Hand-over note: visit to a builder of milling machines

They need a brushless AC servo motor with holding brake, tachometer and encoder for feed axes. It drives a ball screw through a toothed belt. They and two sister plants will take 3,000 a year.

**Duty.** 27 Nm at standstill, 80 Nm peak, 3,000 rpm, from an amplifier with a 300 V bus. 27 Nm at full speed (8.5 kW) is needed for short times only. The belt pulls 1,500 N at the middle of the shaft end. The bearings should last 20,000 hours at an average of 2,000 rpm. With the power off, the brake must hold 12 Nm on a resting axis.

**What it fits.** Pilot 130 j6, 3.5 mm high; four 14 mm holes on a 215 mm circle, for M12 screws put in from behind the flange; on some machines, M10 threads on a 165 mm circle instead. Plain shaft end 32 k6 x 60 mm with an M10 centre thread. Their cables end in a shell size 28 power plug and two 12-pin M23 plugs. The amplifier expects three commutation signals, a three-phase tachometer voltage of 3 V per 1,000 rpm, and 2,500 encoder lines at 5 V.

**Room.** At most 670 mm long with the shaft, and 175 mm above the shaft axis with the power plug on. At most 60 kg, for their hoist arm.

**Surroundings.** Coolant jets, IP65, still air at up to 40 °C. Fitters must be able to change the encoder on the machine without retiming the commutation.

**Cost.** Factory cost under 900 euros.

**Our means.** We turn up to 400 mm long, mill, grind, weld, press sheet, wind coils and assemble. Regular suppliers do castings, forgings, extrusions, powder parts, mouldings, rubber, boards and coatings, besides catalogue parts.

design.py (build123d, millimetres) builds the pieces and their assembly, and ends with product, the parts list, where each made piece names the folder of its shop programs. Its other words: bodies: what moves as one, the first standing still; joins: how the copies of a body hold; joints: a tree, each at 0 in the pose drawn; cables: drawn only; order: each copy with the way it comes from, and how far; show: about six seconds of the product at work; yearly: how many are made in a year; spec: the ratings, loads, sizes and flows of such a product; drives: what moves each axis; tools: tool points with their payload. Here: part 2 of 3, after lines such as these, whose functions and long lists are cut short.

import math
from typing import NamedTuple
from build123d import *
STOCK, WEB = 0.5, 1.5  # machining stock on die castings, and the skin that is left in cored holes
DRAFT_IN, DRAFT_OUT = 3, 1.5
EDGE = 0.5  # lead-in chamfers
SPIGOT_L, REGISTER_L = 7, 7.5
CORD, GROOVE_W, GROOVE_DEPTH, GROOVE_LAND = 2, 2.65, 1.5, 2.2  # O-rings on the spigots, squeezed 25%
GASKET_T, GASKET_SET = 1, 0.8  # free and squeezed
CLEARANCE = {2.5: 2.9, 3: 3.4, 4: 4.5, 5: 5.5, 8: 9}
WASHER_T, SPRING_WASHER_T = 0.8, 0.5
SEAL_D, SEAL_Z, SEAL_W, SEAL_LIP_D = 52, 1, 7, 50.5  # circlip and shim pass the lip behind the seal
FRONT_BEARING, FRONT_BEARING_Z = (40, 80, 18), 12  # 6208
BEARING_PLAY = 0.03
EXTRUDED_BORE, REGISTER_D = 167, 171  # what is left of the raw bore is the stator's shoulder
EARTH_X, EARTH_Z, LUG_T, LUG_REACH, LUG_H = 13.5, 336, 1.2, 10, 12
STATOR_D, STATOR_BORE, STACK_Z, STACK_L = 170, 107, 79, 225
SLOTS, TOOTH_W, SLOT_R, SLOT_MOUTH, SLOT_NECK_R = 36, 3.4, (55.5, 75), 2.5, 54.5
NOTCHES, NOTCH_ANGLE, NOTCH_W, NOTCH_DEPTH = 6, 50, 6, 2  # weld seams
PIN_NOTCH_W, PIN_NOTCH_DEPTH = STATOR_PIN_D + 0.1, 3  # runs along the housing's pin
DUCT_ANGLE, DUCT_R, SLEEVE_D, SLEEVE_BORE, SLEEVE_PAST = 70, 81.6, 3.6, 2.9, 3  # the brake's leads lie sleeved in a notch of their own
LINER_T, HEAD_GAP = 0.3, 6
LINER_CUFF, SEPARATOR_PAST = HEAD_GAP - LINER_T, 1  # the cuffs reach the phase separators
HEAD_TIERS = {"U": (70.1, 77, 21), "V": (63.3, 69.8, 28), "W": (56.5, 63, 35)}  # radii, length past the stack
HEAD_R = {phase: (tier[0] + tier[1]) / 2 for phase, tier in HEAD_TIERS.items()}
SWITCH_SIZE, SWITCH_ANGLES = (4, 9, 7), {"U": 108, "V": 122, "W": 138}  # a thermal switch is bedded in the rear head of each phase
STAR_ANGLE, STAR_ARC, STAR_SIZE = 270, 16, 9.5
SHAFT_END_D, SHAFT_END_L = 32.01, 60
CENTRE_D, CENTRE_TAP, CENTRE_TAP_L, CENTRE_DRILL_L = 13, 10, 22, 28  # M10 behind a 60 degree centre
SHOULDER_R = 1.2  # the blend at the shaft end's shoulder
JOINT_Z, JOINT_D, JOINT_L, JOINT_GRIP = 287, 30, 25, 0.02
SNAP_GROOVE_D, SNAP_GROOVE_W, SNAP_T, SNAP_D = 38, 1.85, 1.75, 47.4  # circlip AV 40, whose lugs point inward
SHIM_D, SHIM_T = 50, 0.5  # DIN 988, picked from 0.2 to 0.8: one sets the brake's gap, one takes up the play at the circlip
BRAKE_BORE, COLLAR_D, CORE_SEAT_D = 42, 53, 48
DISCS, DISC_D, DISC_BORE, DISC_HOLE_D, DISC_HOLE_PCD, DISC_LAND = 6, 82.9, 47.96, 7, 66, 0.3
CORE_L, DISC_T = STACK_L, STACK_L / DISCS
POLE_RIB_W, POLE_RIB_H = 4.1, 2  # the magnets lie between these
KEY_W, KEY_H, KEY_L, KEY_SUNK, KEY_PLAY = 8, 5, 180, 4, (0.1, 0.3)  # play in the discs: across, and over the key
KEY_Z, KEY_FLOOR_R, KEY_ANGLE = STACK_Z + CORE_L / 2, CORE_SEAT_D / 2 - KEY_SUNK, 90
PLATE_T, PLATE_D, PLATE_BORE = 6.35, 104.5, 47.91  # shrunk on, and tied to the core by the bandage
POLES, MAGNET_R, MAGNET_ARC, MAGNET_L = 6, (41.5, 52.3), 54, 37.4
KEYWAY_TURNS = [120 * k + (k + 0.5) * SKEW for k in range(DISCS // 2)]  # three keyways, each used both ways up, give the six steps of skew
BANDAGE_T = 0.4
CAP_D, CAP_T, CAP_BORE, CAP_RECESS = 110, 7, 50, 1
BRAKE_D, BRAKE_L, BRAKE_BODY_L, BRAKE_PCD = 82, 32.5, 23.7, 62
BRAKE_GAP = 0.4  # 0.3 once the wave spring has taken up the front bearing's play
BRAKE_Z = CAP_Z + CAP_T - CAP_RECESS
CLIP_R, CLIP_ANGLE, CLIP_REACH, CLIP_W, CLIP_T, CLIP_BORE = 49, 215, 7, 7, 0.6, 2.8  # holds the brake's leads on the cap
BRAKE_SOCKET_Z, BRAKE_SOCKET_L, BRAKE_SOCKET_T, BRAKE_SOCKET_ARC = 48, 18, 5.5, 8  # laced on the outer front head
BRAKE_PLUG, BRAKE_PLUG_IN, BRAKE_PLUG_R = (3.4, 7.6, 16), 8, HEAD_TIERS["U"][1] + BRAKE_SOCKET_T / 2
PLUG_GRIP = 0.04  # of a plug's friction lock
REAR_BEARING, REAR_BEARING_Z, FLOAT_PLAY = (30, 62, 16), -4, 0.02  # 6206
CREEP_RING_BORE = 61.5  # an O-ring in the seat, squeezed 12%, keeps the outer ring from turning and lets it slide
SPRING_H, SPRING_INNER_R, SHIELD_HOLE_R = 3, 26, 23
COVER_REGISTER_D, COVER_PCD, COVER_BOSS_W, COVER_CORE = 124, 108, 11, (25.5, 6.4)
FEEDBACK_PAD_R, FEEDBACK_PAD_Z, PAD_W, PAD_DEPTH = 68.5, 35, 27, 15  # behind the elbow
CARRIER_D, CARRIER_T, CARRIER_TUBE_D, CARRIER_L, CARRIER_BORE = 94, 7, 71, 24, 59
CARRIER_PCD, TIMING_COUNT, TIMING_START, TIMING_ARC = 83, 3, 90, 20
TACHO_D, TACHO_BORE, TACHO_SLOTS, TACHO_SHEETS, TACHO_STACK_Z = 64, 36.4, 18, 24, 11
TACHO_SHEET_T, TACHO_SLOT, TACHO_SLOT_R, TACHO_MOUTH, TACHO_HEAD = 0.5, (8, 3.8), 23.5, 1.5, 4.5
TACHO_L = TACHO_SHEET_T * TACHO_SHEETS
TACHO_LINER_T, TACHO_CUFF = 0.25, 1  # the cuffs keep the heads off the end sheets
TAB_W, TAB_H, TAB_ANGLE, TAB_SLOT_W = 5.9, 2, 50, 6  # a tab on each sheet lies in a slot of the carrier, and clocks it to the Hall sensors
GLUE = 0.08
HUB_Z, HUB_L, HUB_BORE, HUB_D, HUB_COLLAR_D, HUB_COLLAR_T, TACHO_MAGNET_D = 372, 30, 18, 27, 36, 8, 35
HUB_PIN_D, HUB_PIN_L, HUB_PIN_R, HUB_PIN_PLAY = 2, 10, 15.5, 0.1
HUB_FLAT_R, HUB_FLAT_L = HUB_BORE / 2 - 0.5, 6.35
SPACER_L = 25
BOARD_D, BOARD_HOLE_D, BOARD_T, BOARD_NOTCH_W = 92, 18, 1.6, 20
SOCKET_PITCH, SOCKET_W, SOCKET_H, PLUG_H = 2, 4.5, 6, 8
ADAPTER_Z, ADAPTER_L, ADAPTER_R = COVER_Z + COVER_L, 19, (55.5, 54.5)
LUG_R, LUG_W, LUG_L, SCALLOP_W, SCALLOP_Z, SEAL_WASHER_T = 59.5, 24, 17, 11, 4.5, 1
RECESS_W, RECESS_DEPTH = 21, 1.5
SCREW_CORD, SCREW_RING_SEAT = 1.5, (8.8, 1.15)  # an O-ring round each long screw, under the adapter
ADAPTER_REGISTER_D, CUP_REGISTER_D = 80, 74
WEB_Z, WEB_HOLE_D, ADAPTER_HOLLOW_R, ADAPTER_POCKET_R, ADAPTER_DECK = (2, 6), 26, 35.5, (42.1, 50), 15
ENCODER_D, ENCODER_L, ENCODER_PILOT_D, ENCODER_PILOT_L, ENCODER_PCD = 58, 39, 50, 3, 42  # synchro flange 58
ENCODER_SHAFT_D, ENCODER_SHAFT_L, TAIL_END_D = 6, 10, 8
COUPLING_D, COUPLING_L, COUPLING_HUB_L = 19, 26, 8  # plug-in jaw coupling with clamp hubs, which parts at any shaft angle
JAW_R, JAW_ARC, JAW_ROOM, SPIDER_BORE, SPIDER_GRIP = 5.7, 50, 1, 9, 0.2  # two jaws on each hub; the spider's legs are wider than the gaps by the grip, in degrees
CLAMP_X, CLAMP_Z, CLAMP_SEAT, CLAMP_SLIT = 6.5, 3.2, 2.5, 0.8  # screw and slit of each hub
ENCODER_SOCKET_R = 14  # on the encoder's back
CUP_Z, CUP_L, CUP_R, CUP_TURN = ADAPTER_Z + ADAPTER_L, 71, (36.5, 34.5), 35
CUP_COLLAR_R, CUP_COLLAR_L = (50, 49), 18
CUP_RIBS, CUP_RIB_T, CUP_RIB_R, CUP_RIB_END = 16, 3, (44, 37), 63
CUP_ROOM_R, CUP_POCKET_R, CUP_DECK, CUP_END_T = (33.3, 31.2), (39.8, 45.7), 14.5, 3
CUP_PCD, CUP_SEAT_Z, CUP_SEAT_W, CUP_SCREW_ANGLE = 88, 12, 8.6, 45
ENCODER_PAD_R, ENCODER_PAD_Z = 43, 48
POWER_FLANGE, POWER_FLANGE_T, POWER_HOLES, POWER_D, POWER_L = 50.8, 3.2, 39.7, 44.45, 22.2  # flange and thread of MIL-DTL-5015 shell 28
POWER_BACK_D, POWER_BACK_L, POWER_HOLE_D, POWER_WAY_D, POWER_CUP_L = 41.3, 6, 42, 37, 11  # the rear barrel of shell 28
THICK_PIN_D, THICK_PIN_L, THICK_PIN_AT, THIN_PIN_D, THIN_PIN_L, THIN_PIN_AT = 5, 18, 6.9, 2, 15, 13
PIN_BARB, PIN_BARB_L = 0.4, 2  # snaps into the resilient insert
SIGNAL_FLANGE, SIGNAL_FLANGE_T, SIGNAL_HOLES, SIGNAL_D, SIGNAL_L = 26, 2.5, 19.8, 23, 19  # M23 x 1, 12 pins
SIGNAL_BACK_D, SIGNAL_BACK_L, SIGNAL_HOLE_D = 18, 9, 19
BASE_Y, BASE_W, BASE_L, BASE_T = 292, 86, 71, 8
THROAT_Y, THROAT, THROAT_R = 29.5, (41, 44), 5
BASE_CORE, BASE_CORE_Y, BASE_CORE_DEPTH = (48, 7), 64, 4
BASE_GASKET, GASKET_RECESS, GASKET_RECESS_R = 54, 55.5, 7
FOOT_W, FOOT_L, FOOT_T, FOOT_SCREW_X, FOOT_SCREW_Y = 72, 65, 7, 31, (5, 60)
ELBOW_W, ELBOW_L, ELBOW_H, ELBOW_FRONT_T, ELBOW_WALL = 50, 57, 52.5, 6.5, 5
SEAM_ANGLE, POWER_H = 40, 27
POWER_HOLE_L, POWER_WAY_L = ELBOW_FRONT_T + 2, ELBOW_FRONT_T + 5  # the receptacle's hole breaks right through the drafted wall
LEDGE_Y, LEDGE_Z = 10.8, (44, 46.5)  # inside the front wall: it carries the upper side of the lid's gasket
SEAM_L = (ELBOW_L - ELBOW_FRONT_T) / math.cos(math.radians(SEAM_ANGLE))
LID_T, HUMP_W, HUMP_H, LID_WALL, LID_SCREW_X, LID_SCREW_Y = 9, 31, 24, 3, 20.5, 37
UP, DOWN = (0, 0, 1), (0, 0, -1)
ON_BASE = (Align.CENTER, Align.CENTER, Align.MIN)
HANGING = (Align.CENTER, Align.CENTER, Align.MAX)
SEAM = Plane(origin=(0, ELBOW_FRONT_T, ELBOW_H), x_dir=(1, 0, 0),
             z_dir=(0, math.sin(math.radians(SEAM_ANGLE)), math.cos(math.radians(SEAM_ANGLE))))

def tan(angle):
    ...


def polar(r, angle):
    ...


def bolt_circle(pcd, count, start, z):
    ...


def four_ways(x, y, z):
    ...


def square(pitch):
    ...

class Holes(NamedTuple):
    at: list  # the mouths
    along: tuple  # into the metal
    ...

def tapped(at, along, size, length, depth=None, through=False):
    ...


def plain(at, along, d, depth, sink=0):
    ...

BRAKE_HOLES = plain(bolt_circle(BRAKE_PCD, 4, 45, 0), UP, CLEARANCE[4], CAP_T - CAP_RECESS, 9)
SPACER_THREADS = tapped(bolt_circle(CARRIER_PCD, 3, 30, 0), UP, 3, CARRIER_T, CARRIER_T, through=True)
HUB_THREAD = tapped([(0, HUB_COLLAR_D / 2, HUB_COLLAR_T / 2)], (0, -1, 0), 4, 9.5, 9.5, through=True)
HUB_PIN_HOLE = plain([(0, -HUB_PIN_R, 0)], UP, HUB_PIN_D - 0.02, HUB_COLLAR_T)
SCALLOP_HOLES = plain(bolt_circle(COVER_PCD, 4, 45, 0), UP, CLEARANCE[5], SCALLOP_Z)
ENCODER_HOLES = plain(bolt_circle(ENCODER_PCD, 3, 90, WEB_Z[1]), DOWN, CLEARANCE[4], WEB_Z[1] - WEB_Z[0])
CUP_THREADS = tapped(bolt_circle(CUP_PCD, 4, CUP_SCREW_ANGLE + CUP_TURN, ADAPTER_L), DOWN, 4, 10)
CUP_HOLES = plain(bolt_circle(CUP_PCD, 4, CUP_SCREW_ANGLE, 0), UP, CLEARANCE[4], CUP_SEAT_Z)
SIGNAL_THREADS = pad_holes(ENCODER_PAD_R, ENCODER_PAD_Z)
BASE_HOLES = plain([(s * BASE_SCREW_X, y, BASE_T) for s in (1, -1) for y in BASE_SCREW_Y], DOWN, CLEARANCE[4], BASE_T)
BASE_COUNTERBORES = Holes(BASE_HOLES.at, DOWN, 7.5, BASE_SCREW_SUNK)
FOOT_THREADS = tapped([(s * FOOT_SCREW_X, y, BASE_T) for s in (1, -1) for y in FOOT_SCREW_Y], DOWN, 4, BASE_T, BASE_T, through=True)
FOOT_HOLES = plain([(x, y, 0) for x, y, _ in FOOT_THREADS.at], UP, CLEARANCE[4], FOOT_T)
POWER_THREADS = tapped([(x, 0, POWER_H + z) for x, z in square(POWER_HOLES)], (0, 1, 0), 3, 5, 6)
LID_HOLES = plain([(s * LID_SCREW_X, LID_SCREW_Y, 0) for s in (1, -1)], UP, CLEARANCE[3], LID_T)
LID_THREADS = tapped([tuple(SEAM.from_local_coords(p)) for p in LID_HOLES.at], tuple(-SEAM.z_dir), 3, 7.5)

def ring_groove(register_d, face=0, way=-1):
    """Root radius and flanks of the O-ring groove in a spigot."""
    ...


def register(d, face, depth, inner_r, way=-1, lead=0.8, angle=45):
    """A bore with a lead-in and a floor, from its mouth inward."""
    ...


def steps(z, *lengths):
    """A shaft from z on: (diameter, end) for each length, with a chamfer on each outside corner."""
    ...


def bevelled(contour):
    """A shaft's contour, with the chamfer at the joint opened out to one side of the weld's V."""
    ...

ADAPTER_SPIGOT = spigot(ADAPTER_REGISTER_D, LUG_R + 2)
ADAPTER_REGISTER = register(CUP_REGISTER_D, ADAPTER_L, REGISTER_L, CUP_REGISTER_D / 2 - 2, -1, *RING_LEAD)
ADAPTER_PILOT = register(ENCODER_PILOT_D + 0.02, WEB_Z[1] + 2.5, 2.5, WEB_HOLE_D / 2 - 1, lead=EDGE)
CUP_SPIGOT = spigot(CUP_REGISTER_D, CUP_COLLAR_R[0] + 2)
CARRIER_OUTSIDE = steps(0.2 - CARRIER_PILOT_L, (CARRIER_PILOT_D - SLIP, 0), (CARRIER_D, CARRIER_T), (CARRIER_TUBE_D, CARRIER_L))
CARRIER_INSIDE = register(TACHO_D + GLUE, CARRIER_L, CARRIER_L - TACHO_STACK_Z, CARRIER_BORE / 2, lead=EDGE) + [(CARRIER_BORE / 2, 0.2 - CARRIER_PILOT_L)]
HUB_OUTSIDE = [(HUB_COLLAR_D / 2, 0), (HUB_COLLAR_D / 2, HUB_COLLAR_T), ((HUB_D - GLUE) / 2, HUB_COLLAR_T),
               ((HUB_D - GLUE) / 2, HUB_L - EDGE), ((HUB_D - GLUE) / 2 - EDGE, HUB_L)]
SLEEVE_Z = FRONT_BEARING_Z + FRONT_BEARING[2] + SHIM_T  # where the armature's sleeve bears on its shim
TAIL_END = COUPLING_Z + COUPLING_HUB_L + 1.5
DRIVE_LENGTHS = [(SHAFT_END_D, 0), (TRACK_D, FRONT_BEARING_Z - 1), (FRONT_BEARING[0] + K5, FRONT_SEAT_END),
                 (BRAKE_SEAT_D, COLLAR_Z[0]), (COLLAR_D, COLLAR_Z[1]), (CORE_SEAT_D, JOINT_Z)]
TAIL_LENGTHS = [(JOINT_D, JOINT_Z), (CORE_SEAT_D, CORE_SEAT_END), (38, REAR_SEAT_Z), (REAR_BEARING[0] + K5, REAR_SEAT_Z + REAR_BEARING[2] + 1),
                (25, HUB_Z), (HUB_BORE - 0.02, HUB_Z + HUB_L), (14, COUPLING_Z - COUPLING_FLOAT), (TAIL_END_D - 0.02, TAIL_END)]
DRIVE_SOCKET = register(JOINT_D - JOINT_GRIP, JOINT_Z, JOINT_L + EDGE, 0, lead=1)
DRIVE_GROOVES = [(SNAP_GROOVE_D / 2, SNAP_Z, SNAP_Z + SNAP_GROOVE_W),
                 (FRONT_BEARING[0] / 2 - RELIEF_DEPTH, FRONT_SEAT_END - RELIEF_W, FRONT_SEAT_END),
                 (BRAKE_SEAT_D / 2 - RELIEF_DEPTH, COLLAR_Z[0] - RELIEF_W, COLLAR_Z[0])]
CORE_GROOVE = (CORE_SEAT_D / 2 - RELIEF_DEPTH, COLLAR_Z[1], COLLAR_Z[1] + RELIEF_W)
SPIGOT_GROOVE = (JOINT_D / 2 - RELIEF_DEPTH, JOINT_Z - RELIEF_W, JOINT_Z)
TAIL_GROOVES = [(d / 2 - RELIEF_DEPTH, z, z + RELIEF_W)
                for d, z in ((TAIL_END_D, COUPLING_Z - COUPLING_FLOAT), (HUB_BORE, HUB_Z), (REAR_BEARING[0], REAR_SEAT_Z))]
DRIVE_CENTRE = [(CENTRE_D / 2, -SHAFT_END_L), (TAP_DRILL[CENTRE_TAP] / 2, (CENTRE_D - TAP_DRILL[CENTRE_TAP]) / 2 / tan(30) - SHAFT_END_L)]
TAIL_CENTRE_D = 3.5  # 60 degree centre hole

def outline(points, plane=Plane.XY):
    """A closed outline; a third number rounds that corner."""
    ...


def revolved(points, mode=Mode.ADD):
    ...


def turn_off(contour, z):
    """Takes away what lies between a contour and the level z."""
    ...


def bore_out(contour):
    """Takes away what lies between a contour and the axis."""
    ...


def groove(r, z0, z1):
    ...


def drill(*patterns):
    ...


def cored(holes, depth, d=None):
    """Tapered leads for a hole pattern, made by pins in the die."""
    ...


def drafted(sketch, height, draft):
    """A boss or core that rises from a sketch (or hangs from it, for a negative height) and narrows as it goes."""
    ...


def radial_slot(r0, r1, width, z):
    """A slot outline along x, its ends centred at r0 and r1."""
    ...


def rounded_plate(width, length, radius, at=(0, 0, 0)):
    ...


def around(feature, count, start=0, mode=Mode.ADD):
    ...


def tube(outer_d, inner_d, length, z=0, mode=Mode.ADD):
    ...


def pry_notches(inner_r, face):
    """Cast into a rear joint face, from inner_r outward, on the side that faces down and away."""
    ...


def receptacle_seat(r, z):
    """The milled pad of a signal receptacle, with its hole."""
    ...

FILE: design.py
def adapter_casting():
    end, tip, bore_r = ADAPTER_L + STOCK, -SPIGOT_L - STOCK, CUP_REGISTER_D / 2 - STOCK
    pilot_r, deck, (inner, outer) = ENCODER_PILOT_D / 2 - STOCK, ADAPTER_DECK, ADAPTER_POCKET_R
    with BuildSketch(Plane.XY.offset(-STOCK)) as lug:
        Circle(LUG_R)
        with Locations((LUG_R, 0)):
            Rectangle(15, LUG_W, mode=Mode.INTERSECT)
    with BuildSketch(Plane.XY.offset(end)) as recess:
        with Locations((ADAPTER_R[1], 0)):
            Rectangle(16, RECESS_W)
        Circle(ADAPTER_R[1] - RECESS_DEPTH, mode=Mode.SUBTRACT)
    with BuildPart() as casting:
        revolved([(WEB_HOLE_D / 2 + 0.3, WEB_Z[0]), (ADAPTER_HOLLOW_R - 0.2, WEB_Z[0], 2), (ADAPTER_HOLLOW_R + 0.3, tip), (ADAPTER_REGISTER_D / 2 + STOCK, tip),
                  (ADAPTER_REGISTER_D / 2 + 0.8, -STOCK), (inner - 0.8, -STOCK), (inner, deck, 1.5), (outer, deck, 1.5), (outer + 0.8, -STOCK),
                  (ADAPTER_R[0], -STOCK), (ADAPTER_R[1], end, 1), (bore_r + 0.2, end), (bore_r - 0.4, WEB_Z[1] + 2.5, 1.5),
                  (pilot_r + 0.2, WEB_Z[1] + 2.5), (pilot_r, WEB_Z[1] + STOCK, 0.8), (WEB_HOLE_D / 2, WEB_Z[1] + STOCK)])
        around(drafted(lug.sketch, LUG_L + STOCK, DRAFT_OUT), 4, 45)
        with BuildPart(mode=Mode.PRIVATE) as bosses:
            around(drafted(radial_slot(COVER_PCD / 2, LUG_R, SCALLOP_W + 5.5, deck + 1), -deck - 1 - STOCK, DRAFT_IN), 4, 45)
            around(drafted(radial_slot(inner, ADAPTER_R[1], CUP_SEAT_W, deck + 1), 2 - deck, DRAFT_IN), 4, CUP_SCREW_ANGLE + CUP_TURN)
            Cylinder(ADAPTER_R[1] - 2.5, 3 * ADAPTER_L, mode=Mode.INTERSECT)
        add(bosses.part)
        around(drafted(radial_slot(COVER_PCD / 2, LUG_R + 5, SCALLOP_W + 1.2, end), SCALLOP_Z - end, 2), 4, 45, Mode.SUBTRACT)
        around(drafted(recess.sketch, SCALLOP_Z - end, 2), 4, 0, Mode.SUBTRACT)
        pry_notches(CUP_COLLAR_R[0] - 2.5, ADAPTER_L)
        cored(CUP_THREADS, 8)
    return casting.part


def make_encoder_adapter():
    with BuildPart() as adapter:
        add(adapter_casting())
        turn_off([(0, -SPIGOT_L), *ADAPTER_SPIGOT], -SPIGOT_L - 2)
        groove(*ring_groove(ADAPTER_REGISTER_D))
        turn_off([(0, ADAPTER_L), (LUG_R, ADAPTER_L)], ADAPTER_L + 2)
        bore_out(ADAPTER_REGISTER)
        bore_out(ADAPTER_PILOT)
        drill(SCALLOP_HOLES, ENCODER_HOLES, CUP_THREADS)
    return adapter.part


def pad_cores():
    """What a slide leaves hollow in the encoder housing's pad: a lead for the receptacle's hole, and a pocket in front of it."""
    top = ENCODER_PAD_R + 3
    with BuildPart() as cores:
        with Locations(Plane(origin=(0, top, ENCODER_PAD_Z), x_dir=(1, 0, 0), z_dir=(0, -1, 0))):
            Cone(SIGNAL_HOLE_D / 2 - 0.3, SIGNAL_HOLE_D / 2 - 1, top - CUP_R[1], align=ON_BASE)
        with BuildSketch(Plane.XZ.offset(-top)):
            with Locations((0, CUP_COLLAR_L + 9)):
                RectangleRounded(PAD_W - 4, 15, 2.5)
        extrude(amount=top - CUP_R[0], taper=DRAFT_IN)
    return cores.part


def cup_rib():
    deck, radii = CUP_DECK, CUP_RIB_R
    with BuildPart() as rib:
        extrude(outline([(CUP_R[1] - 1, deck + 1), (radii[0] + 0.3, deck + 1), (radii[1], CUP_RIB_END, 5), (CUP_R[1] - 1, CUP_L - 2)],
                        Plane.XZ), CUP_RIB_T, both=True)
        extrude(outline([(-CUP_RIB_T / 2 - 0.5, deck), (CUP_RIB_T / 2 + 0.5, deck), (CUP_RIB_T / 2 - 0.5, CUP_L), (0.5 - CUP_RIB_T / 2, CUP_L)],
                        Plane.YZ), CUP_COLLAR_R[0], mode=Mode.INTERSECT)
    return rib.part


def encoder_housing_casting():
    tip, deck, (inner, outer) = -SPIGOT_L - STOCK, CUP_DECK, CUP_POCKET_R
    pad_r, rib = ENCODER_PAD_R + STOCK, cup_rib()
    with BuildPart() as casting:
        revolved([(0, tip), (CUP_REGISTER_D / 2 + STOCK, tip), (CUP_REGISTER_D / 2 + 0.8, -STOCK), (inner - 0.8, -STOCK), (inner, deck, 1.5),
                  (outer, deck, 1.5), (outer + 0.8, -STOCK), (CUP_COLLAR_R[0], -STOCK), (CUP_COLLAR_R[1], CUP_COLLAR_L, 1.5),
                  (CUP_R[0], CUP_COLLAR_L, 2), (CUP_R[1], CUP_L, 3), (0, CUP_L)])
        with Locations(*[Rot(0, 0, 90 + (k + 0.5) * 360 / CUP_RIBS) for k in range(1, CUP_RIBS - 1)]):
            add(rib)
        add(drafted(rounded_plate(PAD_W + 1, 18, 2, (0, pad_r - 8.1, deck + 1)), ENCODER_PAD_Z + PAD_W / 2 - deck - 1, 1))
        with BuildPart(mode=Mode.PRIVATE) as bosses:
            around(drafted(radial_slot(CUP_PCD / 2 - 2, CUP_COLLAR_R[0], CUP_SEAT_W + 4, deck + 1), -deck - 1 - STOCK, DRAFT_IN), 4, CUP_SCREW_ANGLE)
            tube(2 * CUP_COLLAR_R[1] - 3, 2 * CUP_R[0] - 2, CUP_COLLAR_L + 1, -1, Mode.INTERSECT)
        add(bosses.part)
        seat = drafted(radial_slot(CUP_PCD / 2, CUP_COLLAR_R[0] + 5, CUP_SEAT_W, CUP_COLLAR_L + 2), CUP_SEAT_Z - CUP_COLLAR_L - 2, DRAFT_IN)
        around(seat, 4, CUP_SCREW_ANGLE, Mode.SUBTRACT)
        revolved([(0, tip), (CUP_ROOM_R[0], tip), (CUP_ROOM_R[1], CUP_L - CUP_END_T, 2), (0, CUP_L - CUP_END_T)], Mode.SUBTRACT)
        add(pad_cores(), mode=Mode.SUBTRACT)
        cored(CUP_HOLES, CUP_SEAT_Z - WEB)
    return casting.part


def make_encoder_housing():
    with BuildPart() as housing:
        add(encoder_housing_casting())
        turn_off([(0, -SPIGOT_L), *CUP_SPIGOT], -SPIGOT_L - 2)
        groove(*ring_groove(CUP_REGISTER_D))
        receptacle_seat(ENCODER_PAD_R, ENCODER_PAD_Z)
        drill(CUP_HOLES, SIGNAL_THREADS)
    return housing.part


# ---- Power connector
def base_casting():
    with BuildPart() as casting:
        add(drafted(rounded_plate(BASE_W, BASE_L, 2, (0, BASE_L / 2, -STOCK)), BASE_T + 2 * STOCK, DRAFT_OUT))
        add(drafted(rounded_plate(*THROAT, THROAT_R, (0, THROAT_Y, -STOCK)), BASE_T + 2 * STOCK, DRAFT_IN), mode=Mode.SUBTRACT)
        with BuildPart(mode=Mode.SUBTRACT) as core:
            add(drafted(rounded_plate(*BASE_CORE, 2.5, (0, BASE_CORE_Y, -STOCK)), BASE_CORE_DEPTH + STOCK, 4))
            fillet(core.edges().group_by(Axis.Z)[-1], 1)
    return casting.part


def make_connector_base():
    with BuildPart() as base:
        add(base_casting())
        with Locations((0, BASE_L / 2, 0)):
            Box(2 * BASE_W, 2 * BASE_L, BASE_T, align=ON_BASE, mode=Mode.INTERSECT)
        for z in (0, BASE_T - GASKET_SET):  # gasket recesses
            extrude(rounded_plate(GASKET_RECESS, GASKET_RECESS, GASKET_RECESS_R, (0, THROAT_Y, z)), GASKET_SET, mode=Mode.SUBTRACT)
        drill(BASE_HOLES, BASE_COUNTERBORES, FOOT_THREADS)
    return base.part


def elbow_room():
    """The passage for the leads, with the ledge and the two pillars that take the lid's gasket and screws."""
    length = ELBOW_L - ELBOW_FRONT_T - ELBOW_WALL + 1
    with BuildPart() as room:
        add(drafted(rounded_plate(ELBOW_W - 2 * ELBOW_WALL + 1, length, 5.5, (0, ELBOW_FRONT_T - 0.5 + length / 2, -STOCK)), ELBOW_H + 2, 1.3))
        for x, y, _ in LID_THREADS.at:
            with BuildSketch(Plane.XY.offset(-STOCK)) as pillar:
                with Locations((math.copysign(abs(x) + 2, x), y - 2.5)):
                    RectangleRounded(10, 11, 3)
            add(drafted(pillar.sketch, ELBOW_H + 2, -1.3), mode=Mode.SUBTRACT)
        extrude(outline([(ELBOW_FRONT_T - 1, LEDGE_Z[0]), (LEDGE_Y, LEDGE_Z[1], 1), (LEDGE_Y + 0.3, ELBOW_H + 3), (ELBOW_FRONT_T - 1, ELBOW_H + 3)],
                        Plane.YZ), ELBOW_W, both=True, mode=Mode.SUBTRACT)
        split(bisect_by=SEAM.offset(STOCK), keep=Keep.BOTTOM)
    return room.part


def elbow_casting():
    front = -STOCK - ELBOW_H * tan(1)
    with BuildPart() as casting:
        add(drafted(rounded_plate(ELBOW_W + 1.6, ELBOW_L - front + 0.3, 2.5, (0, (ELBOW_L + 0.3 + front) / 2, -STOCK)), ELBOW_H + STOCK, 1))
        split(bisect_by=SEAM.offset(STOCK), keep=Keep.BOTTOM)
        add(drafted(rounded_plate(FOOT_W, FOOT_L, 5, (0, FOOT_L / 2 + 0.2, -STOCK)), FOOT_T + STOCK, 2))
        with Locations(*[(x, y, -STOCK) for x, y, _ in BASE_HOLES.at]):
            Cone(4, 4.4, FOOT_T + STOCK, align=ON_BASE, mode=Mode.SUBTRACT)  # room for the heads of the base's screws
        add(elbow_room(), mode=Mode.SUBTRACT)
    return casting.part


def make_elbow():
    with BuildPart() as elbow:
        add(elbow_casting())
        split(bisect_by=Plane.XY, keep=Keep.TOP)
        split(bisect_by=Plane.XZ, keep=Keep.BOTTOM)
        with Locations(SEAM):
            Box(2 * ELBOW_W, 2 * SEAM_L + 4, 2, align=ON_BASE, mode=Mode.SUBTRACT)
        for d, depth in ((POWER_HOLE_D, POWER_HOLE_L), (POWER_WAY_D, POWER_WAY_L)):
            with BuildSketch(Plane.XZ), Locations((0, POWER_H)):
                Circle(d / 2)
            extrude(amount=-depth, mode=Mode.SUBTRACT)
        drill(FOOT_HOLES, POWER_THREADS, LID_THREADS)
    return elbow.part


def lid_body(inset, bottom):
    """The lid's outside, or with an inset its hollow: a roof with a level top and an upright back, on a flat flange."""
    roof, back = tan(90 - SEAM_ANGLE), tan(SEAM_ANGLE)
    y0, y1, top = inset * math.hypot(1, roof), SEAM_L - inset * math.hypot(1, back), HUMP_H - inset
    wide, narrow, ledge = ELBOW_W / 2 - 2 * inset, HUMP_W / 2 - inset, LID_T - inset
    with BuildPart() as body:
        extrude(outline([(y0 + 1.5 * roof - 0.2, bottom), (y1 - 1.5 * back + 0.2, bottom), (y1 - 1.5 * back, 1.5), (y1 - top * back, top, 4),
                         (y0 + top * roof, top, 4), (y0 + 1.5 * roof, 1.5)], Plane.YZ), ELBOW_W, both=True)
        half = [(wide, bottom), (wide - 0.4, ledge, 1), (narrow + 0.3, ledge, 1), (narrow - 0.5, top + 1)]
        extrude(outline(half + [(-p[0], *p[1:]) for p in half[::-1]], Plane.XZ), 2 * SEAM_L, both=True, mode=Mode.INTERSECT)
    return body.part


def lid_casting():
    with BuildPart() as casting:
        add(lid_body(0, -STOCK))
        add(lid_body(LID_WALL, -STOCK), mode=Mode.SUBTRACT)
        with Locations(*[(x, y, -STOCK) for x, y, _ in LID_HOLES.at]):
            Cone(3.5, 3.9, LID_T - 1, align=ON_BASE)
    return casting.part


def make_elbow_lid():
    with BuildPart() as lid:
        add(lid_casting())
        split(bisect_by=Plane.XY, keep=Keep.TOP)
        drill(LID_HOLES)
    return lid.part


def make_base_gasket():
    with BuildPart() as gasket:
        with BuildSketch():
            RectangleRounded(BASE_GASKET, BASE_GASKET, GASKET_RECESS_R)
            RectangleRounded(*THROAT, THROAT_R, mode=Mode.SUBTRACT)
        extrude(amount=GASKET_T)
    return gasket.part


def make_lid_gasket():
    with BuildPart() as gasket:
        with BuildSketch():
            with Locations((0, SEAM_L / 2)):
                RectangleRounded(ELBOW_W, SEAM_L - 2, 2)
                RectangleRounded(HUMP_W, SEAM_L - 14, 4, mode=Mode.SUBTRACT)
            with Locations(*LID_HOLES.at):
                Circle(CLEARANCE[3] / 2, mode=Mode.SUBTRACT)
        extrude(amount=GASKET_T)
    return gasket.part


# ---- Stator
def slot_corners(inset=0):
    """A stator slot along x, between teeth of even width."""
    half = 180 / SLOTS
    width = lambda r: r * tan(half) - TOOTH_W / 2 - inset
    r0, r1 = SLOT_R[0] + 3 * inset, SLOT_R[1] - inset
    return [(r0, -width(r0), 1), (r1, -width(r1), 3 - inset), (r1, width(r1), 3 - inset), (r0, width(r0), 1)]


def make_stator_stack():
    """450 stamped sheets of 0.5, welded along the notches and ground outside; drawn as one piece."""
    slot = outline(slot_corners())
    with BuildPart() as stack:
        with BuildSketch():
            Circle(STATOR_D / 2)
            Circle(STATOR_BORE / 2, mode=Mode.SUBTRACT)
            with PolarLocations(0, SLOTS, 180 / SLOTS):
                add(slot, mode=Mode.SUBTRACT)
            with PolarLocations(SLOT_NECK_R, SLOTS, 180 / SLOTS):
                Rectangle(4, SLOT_MOUTH, mode=Mode.SUBTRACT)
            with PolarLocations(STATOR_D / 2, NOTCHES, NOTCH_ANGLE):
                RectangleRounded(2 * NOTCH_DEPTH, NOTCH_W, 1.5, mode=Mode.SUBTRACT)
            with Locations((0, STATOR_D / 2)):
                Rectangle(PIN_NOTCH_W, 2 * PIN_NOTCH_DEPTH, mode=Mode.SUBTRACT)
            with PolarLocations(STATOR_D / 2, 1, DUCT_ANGLE):
                SlotCenterToCenter(STATOR_D - 2 * DUCT_R, SLEEVE_D + GLUE, mode=Mode.SUBTRACT)
        extrude(amount=STACK_L)
    return stack.part


def make_slot_insulation():
    """The 36 liners with their wedges and the end disc, drawn as one piece."""
    with BuildPart() as insulation:
        around(drafted(outline(slot_corners(), Plane.XY.offset(-LINER_CUFF)), STACK_L + 2 * LINER_CUFF, 0), SLOTS, 180 / SLOTS)
        tube(2 * SLOT_R[1] + 4, STATOR_BORE + 2, 1, -1)
        around(drafted(outline(slot_corners(LINER_T), Plane.XY.offset(-LINER_CUFF)), STACK_L + 2 * LINER_CUFF, 0), SLOTS, 180 / SLOTS, Mode.SUBTRACT)
    return insulation.part


def phase_slots(phase):
    first = 2 * list(HEAD_TIERS).index(phase)
    return [Rot(0, 0, (first + 6 * pole + k + 0.5) * 360 / SLOTS) for pole in range(POLES) for k in (0, 1)]


def coil_neck(phase, z):
    """Where a coil side passes into its own head."""
    inner, outer, _ = HEAD_TIERS[phase]
    slot = outline(slot_corners(LINER_T))
    with BuildSketch(Plane.XY.offset(z)) as neck:
        Circle(outer - 0.5)
        Circle(inner + 0.5, mode=Mode.SUBTRACT)
        add(slot, mode=Mode.INTERSECT)
    return neck.sketch


def make_rear_separator():
    """Phase paper between the heads, and between each head and the coil sides of the other phases; drawn as one piece."""
    tiers = list(HEAD_TIERS.values())
    with BuildPart() as separator:
        tube(2 * tiers[0][1], 2 * SLOT_R[0], LINER_T, LINER_CUFF)
        for (inner, _, length), (_, outer, _) in zip(tiers, tiers[1:]):
            tube(2 * inner, 2 * outer, length + SEPARATOR_PAST - HEAD_GAP, HEAD_GAP)
        for phase in HEAD_TIERS:
            neck = extrude(coil_neck(phase, LINER_CUFF), LINER_T, dir=UP, mode=Mode.PRIVATE)
            with Locations(*phase_slots(phase)):
                add(neck, mode=Mode.SUBTRACT)
    return separator.part


def make_front_separator():
    rear = make_rear_separator()
    with BuildPart() as separator:
        add(rear)
        mirror(about=Plane.XY, mode=Mode.REPLACE)
    return separator.part


def phase_winding(phase):
    """Six coils of 7 turns, 7 wires of 1.25 in hand: twelve coil sides, and the heads as a ring for each phase."""
    inner, outer, length = HEAD_TIERS[phase]
    past = HEAD_GAP + 4
    with BuildPart() as side:
        extrude(outline(slot_corners(LINER_T), Plane.XY.offset(-LINER_CUFF)), STACK_L + 2 * LINER_CUFF, dir=UP)
        for z in (-past, STACK_L + LINER_CUFF):
            extrude(coil_neck(phase, z), past - LINER_CUFF, dir=UP)
    with BuildPart() as winding:
        for z0, z1 in ((-length, -HEAD_GAP), (STACK_L + HEAD_GAP, STACK_L + length)):
            revolved([(inner, z0, 2), (outer, z0, 2), (outer, z1, 2), (inner, z1, 2)])
        with Locations(*phase_slots(phase)):
            add(side.part)
        with Locations((0, 0, STACK_L + length)), PolarLocations(HEAD_R[phase], 1, SWITCH_ANGLES[phase]):
            Box(*SWITCH_SIZE, align=HANGING, mode=Mode.SUBTRACT)
    return winding.part


def make_winding_u():
    return phase_winding("U")


def make_winding_v():
    return phase_winding("V")


def make_winding_w():
    return phase_winding("W")


def arc_block(r0, r1, length, angle):
    with BuildPart() as block:
        with BuildSketch(Plane.XZ.rotated((0, 0, -angle / 2))):
            with Locations((r0, 0)):
                Rectangle(r1 - r0, length, align=Align.MIN)
        revolve(axis=Axis.Z, revolution_arc=angle)
    return block.part


def make_thermal_switch():
    with BuildPart() as switch:
        Box(*SWITCH_SIZE, align=HANGING)
    return switch.part


def make_lead_sleeve():
    with BuildPart() as sleeve:
        tube(SLEEVE_D, SLEEVE_BORE, STACK_L + 2 * SLEEVE_PAST, -SLEEVE_PAST)
    return sleeve.part


def make_star_splice():
    inner = HEAD_TIERS["U"][0] + 0.4
    return arc_block(inner, inner + STAR_SIZE, STAR_SIZE, STAR_ARC)


def make_earth_lug():
    with BuildPart() as lug:
        extrude(radial_slot(0, LUG_REACH, 10, 0), LUG_T)
        with Locations((LUG_REACH, 0, 0)):
            Cylinder(3.6, LUG_H, align=ON_BASE)
        Cylinder(2.65, LUG_T, align=ON_BASE, mode=Mode.SUBTRACT)
    return lug.part

# ---- Rotor
def key_outline():
    with BuildSketch(Plane.XZ.offset(-KEY_FLOOR_R)) as sketch:
        with Locations((0, KEY_Z)):
            SlotOverall(KEY_L, KEY_W, rotation=90)
    return sketch.sketch


def make_drive_shaft():
    contour = [(*p, SHOULDER_R) if p == (SHAFT_END_D / 2, 0) else p for p in bevelled(steps(-SHAFT_END_L, *DRIVE_LENGTHS))]
    with BuildPart() as shaft:
        revolved([(0, -SHAFT_END_L), *contour, (0, JOINT_Z)])
        for relief in (*DRIVE_GROOVES, CORE_GROOVE):
            groove(*relief)
        bore_out(DRIVE_CENTRE)
        bore_out(DRIVE_SOCKET)
        drill(tapped([(0, 0, -SHAFT_END_L)], UP, CENTRE_TAP, CENTRE_TAP_L, CENTRE_DRILL_L))
        extrude(key_outline(), KEY_H, dir=(0, 1, 0), mode=Mode.SUBTRACT)
    return shaft.part


def make_tail_shaft():
    start, centre_r = JOINT_Z - JOINT_L, TAIL_CENTRE_D / 2
    with BuildPart() as shaft:
        revolved([(0, start), *bevelled(steps(start, *TAIL_LENGTHS)), (centre_r, TAIL_END), (0, TAIL_END - centre_r / tan(30))])
        for relief in (SPIGOT_GROOVE, *TAIL_GROOVES):
            groove(*relief)
        with Locations((0, HUB_FLAT_R, HUB_Z + HUB_COLLAR_T / 2)):
            Box(HUB_BORE, 2, HUB_FLAT_L, align=(Align.CENTER, Align.MIN, Align.CENTER), mode=Mode.SUBTRACT)
    return shaft.part


def make_rotor_key():
    with BuildPart() as key:
        extrude(key_outline(), KEY_H, dir=(0, 1, 0))
    return key.part


def disc_section(bore):
    with BuildSketch() as section:
        Circle(DISC_D / 2)
        with PolarLocations(DISC_D / 2, POLES, 180 / POLES):
            RectangleRounded(2 * POLE_RIB_H, POLE_RIB_W, 0.5)
        Circle(bore / 2, mode=Mode.SUBTRACT)
        with Locations(*[Rot(0, 0, KEY_ANGLE + turn) for turn in KEYWAY_TURNS]), Locations((KEY_FLOOR_R, 0)):
            RectangleRounded(2 * (KEY_H + KEY_PLAY[1]), KEY_W + KEY_PLAY[0], 0.4, mode=Mode.SUBTRACT)
        with PolarLocations(DISC_HOLE_PCD / 2, POLES):
            Circle(DISC_HOLE_D / 2, mode=Mode.SUBTRACT)
    return section.sketch


def rotor_disc(bore):
    r = DISC_BORE / 2 + DISC_LAND
    with BuildPart() as disc:
        extrude(disc_section(bore), DISC_T / 2, both=True)
        for side in (1, -1):
            bore_out([(r + EDGE, side * DISC_T / 2), (r, side * (DISC_T / 2 - EDGE))])
    return disc.part


def make_rotor_disc():
    return rotor_disc(DISC_BORE)


def make_balancing_plate():
    with BuildPart() as plate:
        Cylinder(PLATE_D / 2, PLATE_T, align=ON_BASE)
        bore_out(register(PLATE_BORE, 0, PLATE_T, 0, 1, EDGE))
    return plate.part


def make_magnet():
    return arc_block(*MAGNET_R, MAGNET_L, MAGNET_ARC)


def make_bandage():
    with BuildPart() as bandage:
        tube(2 * (MAGNET_R[1] + BANDAGE_T), 2 * MAGNET_R[1], CORE_L + 2 * PLATE_T, -PLATE_T)
    return bandage.part


# ---- Bearings, seals and brake
def ball_track(bore, outside, width, play, mode):
    with Locations((0, 0, width / 2)):
        Torus((bore + outside) / 4, 0.15 * (outside - bore) + play, mode=mode)


def inner_ring(bore, outside, width):
    r = bore / 2 + 0.155 * (outside - bore)
    with BuildPart() as ring:
        revolved([(bore / 2, 0, 0.8), (r, 0), (r, width), (bore / 2, width, 0.8)])
        ball_track(bore, outside, width, BEARING_PLAY, Mode.SUBTRACT)
    return ring.part


def outer_ring(bore, outside, width):
    """With two recessed seals, and its balls as one ring."""
    r, land = bore / 2 + 0.155 * (outside - bore) + BEARING_PLAY, outside / 2 - 0.13 * (outside - bore)
    with BuildPart() as ring:
        revolved([(r, 0.5), (land, 0.5), (land, 0), (outside / 2, 0, 1), (outside / 2, width, 1), (land, width),
                  (land, width - 0.5), (r, width - 0.5)])
        ball_track(bore, outside, width, 0, Mode.ADD)
    return ring.part


def make_front_inner_ring():
    return inner_ring(*FRONT_BEARING)


def make_front_outer_ring():
    return outer_ring(*FRONT_BEARING)


def make_rear_inner_ring():
    return inner_ring(*REAR_BEARING)


def make_rear_outer_ring():
    return outer_ring(*REAR_BEARING)


def make_snap_ring():
    with BuildPart() as ring:
        tube(SNAP_D, SNAP_GROOVE_D, SNAP_T)
        Box(SNAP_D, 3, SNAP_T, align=(Align.MIN, Align.CENTER, Align.MIN), mode=Mode.SUBTRACT)
        with PolarLocations((SNAP_D + SNAP_GROOVE_D) / 4, 2, -12, 48):
            Cylinder(1.25, SNAP_T, align=ON_BASE, mode=Mode.SUBTRACT)  # for the pliers
    return ring.part


def make_shim():
    with BuildPart() as shim:
        tube(SHIM_D, FRONT_BEARING[0] + 0.1, SHIM_T)
    return shim.part


def make_shaft_seal():
    lip, outer = FRONT_BEARING[0] / 2 - 0.2, SEAL_D / 2
    with BuildPart() as seal:
        revolved([(lip + 1, 0.6), (lip + 2, 0.6), (lip + 2.4, 1.4), (outer - 2.6, 1.4), (outer - 2.2, 0), (outer, 0, 0.4), (outer, SEAL_W, 0.7),
                  (outer - 1.5, SEAL_W), (outer - 1.5, 3), (lip + 2.4, 3), (lip + 2.4, SEAL_W - 1), (lip + 1, SEAL_W - 1), (lip, SEAL_W - 2.2)])
    return seal.part


def make_wave_spring():
    """Four waves of 0.6 strip, 5 high when free; as fitted it presses with 170 N."""
    strip, waves, facets = 0.6, 4, 40
    r0, r1 = SPRING_INNER_R, REAR_BEARING[1] / 2 - 0.5
    with BuildPart() as spring:
        for k in range(facets):
            ends = []
            for angle in (k * 360 / facets, (k + 1) * 360 / facets):
                z = (SPRING_H - strip + 0.3) * (1 - math.cos(math.radians(waves * angle))) / 2 - 0.15
                ends.append(outline([(r0, z), (r1, z), (r1, z + strip), (r0, z + strip)], Plane.XZ.rotated((0, 0, angle))))
            loft(ends, ruled=True)
    return spring.part


def o_ring(register_d):
    with BuildPart() as ring:
        Torus(register_d / 2 - GROOVE_DEPTH + CORD / 2, CORD / 2)
    return ring.part


def make_housing_ring():
    return o_ring(REGISTER_D)


def make_cover_ring():
    return o_ring(COVER_REGISTER_D)


def make_adapter_ring():
    return o_ring(ADAPTER_REGISTER_D)


def make_cup_ring():
    return o_ring(CUP_REGISTER_D)


def make_creep_ring():
    with BuildPart() as ring:
        Torus((CREEP_RING_BORE + CORD) / 2, CORD / 2)
    return ring.part


def make_screw_ring():
    with BuildPart() as ring:
        Torus((SCREWS["Cover screw"][1] + SCREW_CORD) / 2, SCREW_CORD / 2)
    return ring.part


BRAKE_THREADS = tapped(BRAKE_HOLES.at, UP, 4, 8)


def make_brake_body():
    with BuildPart() as body:
        revolved([(CAP_BORE / 2, 0), (BRAKE_D / 2, 0, 0.6), (BRAKE_D / 2, BRAKE_BODY_L), (CAP_BORE / 2, BRAKE_BODY_L)])
        tube(BRAKE_D - 8, CAP_BORE + 10, 1, BRAKE_BODY_L - 1, Mode.SUBTRACT)  # the potted coil between its two poles
        drill(BRAKE_THREADS)
    return body.part


def make_brake_armature():
    sleeve, face, r = SLEEVE_Z - BRAKE_Z, BRAKE_BODY_L + BRAKE_GAP, BRAKE_BORE / 2
    with BuildPart() as armature:
        revolved([(r, sleeve), (CAP_BORE / 2 - 1, sleeve), (CAP_BORE / 2 - 1, face), (BRAKE_D / 2, face), (BRAKE_D / 2, face + 4),
                  (34, face + 4), (34, BRAKE_L), (r, BRAKE_L, EDGE)])
    return armature.part


def make_lead_clip():
    height = CLIP_BORE / 2 + CLIP_T
    with BuildPart() as clip:
        with BuildSketch(Plane.YZ):
            with Locations((-CLIP_REACH, 0)):
                Rectangle(CLIP_REACH + CLIP_W / 2, 2 * CLIP_T, align=Align.MIN)
            with Locations((-CLIP_REACH, height)):
                Circle(height)
                Circle(CLIP_BORE / 2, mode=Mode.SUBTRACT)
        extrude(amount=CLIP_W / 2, both=True)
        Cylinder(CLEARANCE[3] / 2, 2 * CLIP_T, align=ON_BASE, mode=Mode.SUBTRACT)
    return clip.part


def brake_plug(grip):
    thick, wide, length = BRAKE_PLUG
    with BuildPart() as plug:
        with Locations((BRAKE_PLUG_R, 0, BRAKE_PLUG_IN)):
            Box(thick, wide + grip, length, align=HANGING)
            with Locations((thick / 4, wide / 2, 0)):
                Box(1, 1.6, length, align=HANGING)  # key
    return plug.part


def make_brake_plug():
    return brake_plug(PLUG_GRIP)


def make_brake_socket():
    body, room = arc_block(HEAD_TIERS["U"][1], HEAD_TIERS["U"][1] + BRAKE_SOCKET_T, BRAKE_SOCKET_L, BRAKE_SOCKET_ARC), brake_plug(0)
    with BuildPart() as socket:
        add(body)
        add(room, mode=Mode.SUBTRACT)
    return socket.part


# ---- Tachometer
def make_tacho_hub():
    with BuildPart() as hub:
        revolved([(0, 0), *HUB_OUTSIDE, (0, HUB_L)])
        bore_out(register(HUB_BORE, 0, HUB_L, 0, 1, EDGE))
        drill(HUB_THREAD, HUB_PIN_HOLE)
    return hub.part


def make_tacho_magnet():
    length = HUB_L - HUB_COLLAR_T
    with BuildPart() as magnet:
        revolved([(HUB_D / 2, 0, EDGE), (TACHO_MAGNET_D / 2, 0), (TACHO_MAGNET_D / 2, length), (HUB_D / 2, length)])
        with Locations((0, -HUB_PIN_R, 0)):  # the notch lies between two poles
            Box(HUB_PIN_D + HUB_PIN_PLAY, HUB_COLLAR_T, HUB_PIN_L - HUB_COLLAR_T + 0.3, align=ON_BASE, mode=Mode.SUBTRACT)
    return magnet.part


def make_tacho_carrier():
    with BuildPart() as carrier:
        revolved([*CARRIER_OUTSIDE, *CARRIER_INSIDE])
        with BuildSketch() as slot:
            SlotArc(Edge.make_circle(CARRIER_PCD / 2, start_angle=-TIMING_ARC / 2, end_angle=TIMING_ARC / 2), CLEARANCE[4])
        around(extrude(amount=CARRIER_T, mode=Mode.PRIVATE), TIMING_COUNT, TIMING_START, Mode.SUBTRACT)
        with Locations((0, 0, TACHO_STACK_Z)), PolarLocations(CARRIER_TUBE_D / 2, 1, TAB_ANGLE):
            Box(CARRIER_TUBE_D - TACHO_D + 2, TAB_SLOT_W, CARRIER_L, align=ON_BASE, mode=Mode.SUBTRACT)
        drill(SPACER_THREADS)
    return carrier.part


def tacho_slot():
    with BuildSketch() as slot:
        with Locations((TACHO_SLOT_R, 0)):
            SlotOverall(*TACHO_SLOT)
        with Locations((TACHO_BORE / 2 + 1, 0)):
            Rectangle(4, TACHO_MOUTH)
    return slot.sketch


def make_tacho_lamination():
    slot = tacho_slot()
    with BuildPart() as lamination:
        with BuildSketch():
            Circle(TACHO_D / 2)
            with PolarLocations(TACHO_D / 2, 1, TAB_ANGLE):
                RectangleRounded(2 * TAB_H, TAB_W, 0.5)
            Circle(TACHO_BORE / 2, mode=Mode.SUBTRACT)
            with PolarLocations(0, TACHO_SLOTS):
                add(slot, mode=Mode.SUBTRACT)
        extrude(amount=TACHO_SHEET_T)
    return lamination.part


def tacho_wire():
    with BuildSketch() as wire:
        with PolarLocations(TACHO_SLOT_R, TACHO_SLOTS):
            SlotOverall(*[size - 2 * TACHO_LINER_T for size in TACHO_SLOT])
    return wire.sketch


def make_tacho_insulation():
    """18 liners and the end disc, drawn as one piece."""
    wire = tacho_wire()
    with BuildPart() as insulation:
        with BuildSketch(Plane.XY.offset(-TACHO_CUFF)):
            with PolarLocations(TACHO_SLOT_R, TACHO_SLOTS):
                SlotOverall(*TACHO_SLOT)
        extrude(amount=TACHO_L + 2 * TACHO_CUFF)
        tube(CARRIER_BORE, TACHO_BORE + 0.6, TACHO_LINER_T, TACHO_L)
        extrude(wire, 2 * TACHO_L, both=True, mode=Mode.SUBTRACT)
    return insulation.part


def make_tacho_winding():
    inner, outer = TACHO_SLOT_R - TACHO_SLOT[0] / 2 - 0.3, TACHO_SLOT_R + TACHO_SLOT[0] / 2 + 0.3
    wire = tacho_wire()
    with BuildPart() as winding:
        with BuildSketch(Plane.XY.offset(-TACHO_CUFF)):
            add(wire)
        extrude(amount=TACHO_L + 2 * TACHO_CUFF)
        for root, top in ((-TACHO_CUFF, -TACHO_HEAD), (TACHO_L + TACHO_CUFF, TACHO_L + TACHO_HEAD)):
            revolved([(inner, root), (inner, top, 2), (outer, top, 2), (outer, root)])
    return winding.part


def make_hall_board():
    with BuildPart() as board:
        with BuildSketch() as plan:
            Circle(BOARD_D / 2)
            with PolarLocations(BOARD_D / 2, TIMING_COUNT, TIMING_START):
                SlotCenterToCenter(BOARD_D - CARRIER_PCD, BOARD_NOTCH_W, mode=Mode.SUBTRACT)  # the way to the timing screws
            Circle(BOARD_HOLE_D / 2, mode=Mode.SUBTRACT)
            with Locations(*[p[:2] for p in SPACER_THREADS.at]):
                Circle(1.6, mode=Mode.SUBTRACT)
        extrude(amount=BOARD_T)
    return board.part


def make_spacer():
    with BuildPart() as spacer:
        with BuildSketch():
            RegularPolygon(2.75, 6, major_radius=False)
        extrude(amount=SPACER_L)
        Cylinder(1.5, 6, align=HANGING)
        drill(tapped([(0, 0, SPACER_L)], DOWN, 3, 8))
    return spacer.part


def board_socket(pins):
    length = SOCKET_PITCH * pins + 2
    with BuildPart() as socket:
        Box(length, SOCKET_W, SOCKET_H, align=ON_BASE)
        with Locations((0, 0, 1.5)):
            Box(length - 1.2, SOCKET_W - 1.2, SOCKET_H, align=ON_BASE, mode=Mode.SUBTRACT)
            with Locations((0, SOCKET_W / 2, 0)):
                Box(2, 2, SOCKET_H, align=ON_BASE, mode=Mode.SUBTRACT)  # keyway
    return socket.part


def board_plug(pins):
    length = SOCKET_PITCH * pins + 2
    with BuildPart() as plug:
        with Locations((0, 0, 1.5)):
            Box(length - 1.2 + PLUG_GRIP, SOCKET_W - 1.2, PLUG_H - 1.5, align=ON_BASE)
            with Locations((0, SOCKET_W / 2 - 0.6, 0)):
                Box(1.8, 1.2, PLUG_H - 1.5, align=ON_BASE)  # key
    return plug.part


def make_feedback_socket():
    return board_socket(10)


def make_feedback_plug():
    return board_plug(10)


def make_tacho_socket():
    return board_socket(4)


def make_tacho_plug():
    return board_plug(4)


# ---- Encoder and coupling
ENCODER_THREADS = tapped(bolt_circle(ENCODER_PCD, 3, 90, 0), UP, 4, 8)
PAD_ANGLE = 90 + CUP_TURN
ENCODER_SOCKET = Location((*polar(-ENCODER_SOCKET_R, PAD_ANGLE), ENCODER_L), (0, 0, CUP_TURN))


def make_encoder_body():
    socket = board_socket(10)
    with BuildPart() as body:
        revolved([(0, 10), (ENCODER_SHAFT_D / 2 + 0.02, 10), (ENCODER_SHAFT_D / 2 + 0.02, 0), (ENCODER_PILOT_D / 2, 0, 0.6),
                  (ENCODER_PILOT_D / 2, ENCODER_PILOT_L), (ENCODER_D / 2, ENCODER_PILOT_L), (ENCODER_D / 2, 6), (ENCODER_PILOT_D / 2, 6),
                  (ENCODER_PILOT_D / 2, 9), (ENCODER_D / 2, 9), (ENCODER_D / 2, ENCODER_L, 2), (0, ENCODER_L)])
        with Locations(ENCODER_SOCKET):
            add(socket)
        drill(ENCODER_THREADS)
    return body.part


def make_encoder_shaft():
    with BuildPart() as shaft:
        revolved([(0, -ENCODER_SHAFT_L), (ENCODER_SHAFT_D / 2 - 0.01, -ENCODER_SHAFT_L, 0.4), (ENCODER_SHAFT_D / 2 - 0.01, 10), (0, 10)])
    return shaft.part


CLAMP_HOLES = plain([(CLAMP_X, -CLAMP_SEAT, CLAMP_Z)], (0, 1, 0), CLEARANCE[2.5], CLAMP_SEAT)
CLAMP_THREADS = tapped([(CLAMP_X, CLAMP_SLIT / 2, CLAMP_Z)], (0, 1, 0), 2.5, 8, 8, through=True)


def jaw_hub(bore):
    """A slit hub with two jaws. Turned end for end, its jaws come between those of its fellow."""
    r, tip = COUPLING_D / 2, COUPLING_L - COUPLING_HUB_L - JAW_ROOM
    gap = arc_block(JAW_R - 1, r + 1, tip, 180 - JAW_ARC)
    with BuildPart() as hub:
        Cylinder(r, tip, align=ON_BASE)
        bore_out(register(bore, 0, COUPLING_HUB_L, JAW_R, 1, EDGE) + [(JAW_R, tip + 1)])
        with Locations((0, 0, COUPLING_HUB_L)), PolarLocations(0, 2, 135):
            add(gap, mode=Mode.SUBTRACT)
        with Locations((r / 2, 0, 0)):
            Box(r, CLAMP_SLIT, 4 * CLAMP_Z, mode=Mode.SUBTRACT)
        with Locations((r / 2, 0, 2 * CLAMP_Z)):
            Box(r, COUPLING_D, CLAMP_SLIT / 2, mode=Mode.SUBTRACT)
        drill(CLAMP_HOLES, CLAMP_THREADS, Holes(CLAMP_HOLES.at, (0, -1, 0), 4.7, r))
    return hub.part


def make_coupling_hub():
    return jaw_hub(TAIL_END_D)


def make_encoder_hub():
    return jaw_hub(ENCODER_SHAFT_D)


def make_coupling_spider():
    length = COUPLING_L - 2 * (COUPLING_HUB_L + JAW_ROOM)
    leg = arc_block(JAW_R - 0.5, COUPLING_D / 2 - 0.3, length, 90 - JAW_ARC + SPIDER_GRIP)
    with BuildPart() as spider:
        tube(2 * JAW_R - 0.2, SPIDER_BORE, length)
        around(leg, 4)
    return spider.part


# ---- Receptacles
THICK_PINS = square(2 * THICK_PIN_AT)
THIN_PINS = [(0, 0)] + [p[:2] for p in four_ways(THIN_PIN_AT, 0, 0)]


def flange_plate(size, thickness, pitch, screw, hole_d=0):
    with BuildSketch() as plan:
        RectangleRounded(size, size, (size - pitch) / 2.5)
        with GridLocations(pitch, pitch, 2, 2):
            Circle(CLEARANCE[screw] / 2, mode=Mode.SUBTRACT)
        if hole_d:
            Circle(hole_d / 2, mode=Mode.SUBTRACT)
    extrude(plan.sketch, thickness)


def make_power_shell():
    r, bore = POWER_D / 2, POWER_D / 2 - 2
    with BuildPart() as shell:
        flange_plate(POWER_FLANGE, POWER_FLANGE_T, POWER_HOLES, 3)
        revolved([(0, -POWER_BACK_L), (POWER_BACK_D / 2, -POWER_BACK_L), (POWER_BACK_D / 2, 0), (r - 0.8, 0), (r - 0.8, 6), (r, 6.8),
                  (r, POWER_L - 0.7), (r - 0.7, POWER_L), (0, POWER_L)])
        bore_out([(bore + 0.3, POWER_L), (bore, POWER_L - 0.3), (bore, 4), (POWER_BACK_D / 2 - 1.5, 4), (POWER_BACK_D / 2 - 1.5, -POWER_BACK_L)])
        with Locations((0, -bore, 6)):
            Box(2.4, 3, POWER_L - 7, align=ON_BASE)  # polarising key
    return shell.part


def contact(d, tip):
    with BuildPart() as pin:
        revolved([(0, -POWER_CUP_L), (0.6 * d, -POWER_CUP_L), (0.6 * d, -POWER_BACK_L), (d / 2, -POWER_BACK_L), (d / 2, -PIN_BARB_L),
                  (d / 2 + PIN_BARB, -PIN_BARB_L), (d / 2, 0), (d / 2, tip, 0.45 * d), (0, tip)])
    return pin.part


def make_power_insert():
    cavities = (THICK_PINS, make_power_contact()), (THIN_PINS, make_control_contact())
    with BuildPart() as insert:
        revolved([(0, -POWER_BACK_L), (POWER_BACK_D / 2 - 1.5, -POWER_BACK_L), (POWER_BACK_D / 2 - 1.5, 4), (POWER_D / 2 - 2, 4),
                  (POWER_D / 2 - 2, 6), (0, 6)])
        for pins, cavity in cavities:
            with Locations(*pins):
                add(cavity, mode=Mode.SUBTRACT)
    return insert.part


def make_power_contact():
    return contact(THICK_PIN_D, THICK_PIN_L)


def make_control_contact():
    return contact(THIN_PIN_D, THIN_PIN_L)


def make_signal_shell():
    r = SIGNAL_D / 2
    with BuildPart() as shell:
        flange_plate(SIGNAL_FLANGE, SIGNAL_FLANGE_T, SIGNAL_HOLES, 2.5)
        revolved([(0, 1 - SIGNAL_BACK_L), (SIGNAL_BACK_D / 2, 1 - SIGNAL_BACK_L), (SIGNAL_BACK_D / 2, 0), (r - 1.2, 0), (r - 1.2, 10), (r, 11),
                  (r, SIGNAL_L - 1), (r - 1, SIGNAL_L), (0, SIGNAL_L)])
        bore_out([(r - 2, SIGNAL_L), (r - 2, 9), (SIGNAL_BACK_D / 2 - 1, 9), (SIGNAL_BACK_D / 2 - 1, 1 - SIGNAL_BACK_L)])
    return shell.part


def make_signal_insert():
    with BuildPart() as insert:
        revolved([(0, -SIGNAL_BACK_L), (SIGNAL_BACK_D / 2 - 1, -SIGNAL_BACK_L), (SIGNAL_BACK_D / 2 - 1, 9), (SIGNAL_D / 2 - 2, 9),
                  (SIGNAL_D / 2 - 2, 12), (0, 12)])
        for r, count in ((6, 9), (2.3, 3)):
            with Locations((0, 0, 12)), PolarLocations(r, count):
                Cylinder(0.5, SIGNAL_L - 13.5, align=ON_BASE)
    return insert.part


def make_power_gasket():
    with BuildPart() as gasket:
        flange_plate(POWER_FLANGE, GASKET_T, POWER_HOLES, 3, POWER_HOLE_D)
    return gasket.part


def make_signal_gasket():
    with BuildPart() as gasket:
        flange_plate(SIGNAL_FLANGE, GASKET_T, SIGNAL_HOLES, 2.5, SIGNAL_HOLE_D)
    return gasket.part


# ---- Fasteners. Screws without a spring washer are set in medium-strength threadlocker.
SCREWS = {"Flange screw": ("ISO4762", 8, 25), "Cap screw": ("ISO4762", 5, 16), "Brake screw": ("ISO10642", 4, 12),
          "Earth screw": ("ISO4762", 5, 12), "Base screw": ("ISO4762", 4, 16), "Foot screw": ("ISO4762", 4, 14),
          "Lid screw": ("ISO7045", 3, 16), "Power screw": ("ISO7045", 3, 8), "Signal screw": ("ISO7045", 2.5, 8),
          "Board screw": ("ISO7045", 3, 8), "Cover screw": ("ISO4762", 5, 60), "Encoder screw": ("ISO4762", 4, 10),
          "Cup screw": ("ISO4762", 4, 20), "Clamp screw": ("ISO4762", 2.5, 8), "Hub screw": ("ISO4026", 4, 6),
          "Clip screw": ("ISO7045", 3, 8)}
CAP_HEADS = {2.5: (4.5, 2), 4: (7, 3), 5: (8.5, 4), 8: (13, 6)}  # head, key
PAN_HEADS = {2.5: (5, 2.1), 3: (5.6, 2.4)}  # head, height


def key_socket(across, top, depth):
    with BuildSketch(Plane.XY.offset(top)) as hexagon:
        RegularPolygon(across / 2, 6, major_radius=False)
    extrude(hexagon.sketch, -depth, mode=Mode.SUBTRACT)


def make_screw(name):
    standard, d, length = SCREWS[name]
    tip = min(0.12 * d, 0.6)
    shank = [(0, -length), (d / 2 - tip, -length), (d / 2, tip - length)]
    with BuildPart() as screw:
        if standard == "ISO4762":
            head, key = CAP_HEADS[d]
            revolved([*shank, (d / 2, 0), (head / 2, 0), (head / 2, 0.9 * d), (head / 2 - 0.1 * d, d), (0, d)])
            key_socket(key, d, 0.55 * d)
        elif standard == "ISO7045":
            head, height = PAN_HEADS[d]
            revolved([*shank, (d / 2, 0), (head / 2, 0), (head / 2, height, 0.55 * height), (0, height)])
            with Locations((0, 0, height)), PolarLocations(0, 2, 0, 180):
                Box(0.55 * head, 0.22 * d, 0.6 * height, align=HANGING, mode=Mode.SUBTRACT)
        elif standard == "ISO10642":
            revolved([*shank, (d / 2, -0.62 * d), (1.12 * d, 0), (0, 0)])
            key_socket(2.5, 0, 0.5 * d)
        else:
            revolved([*shank, (d / 2, 0), (0, 0)])
            key_socket(d / 2, 0, 0.6 * d)
    return screw.part


def make_washer():
    with BuildPart() as washer:
        tube(9, 4.3, WASHER_T)
    return washer.part


def make_spring_washer():
    with BuildPart() as washer:
        tube(10, 5.3, SPRING_WASHER_T)
    return washer.part


def make_sealing_washer():
    with BuildPart() as washer:
        tube(9, 5.2, SEAL_WASHER_T)
    return washer.part
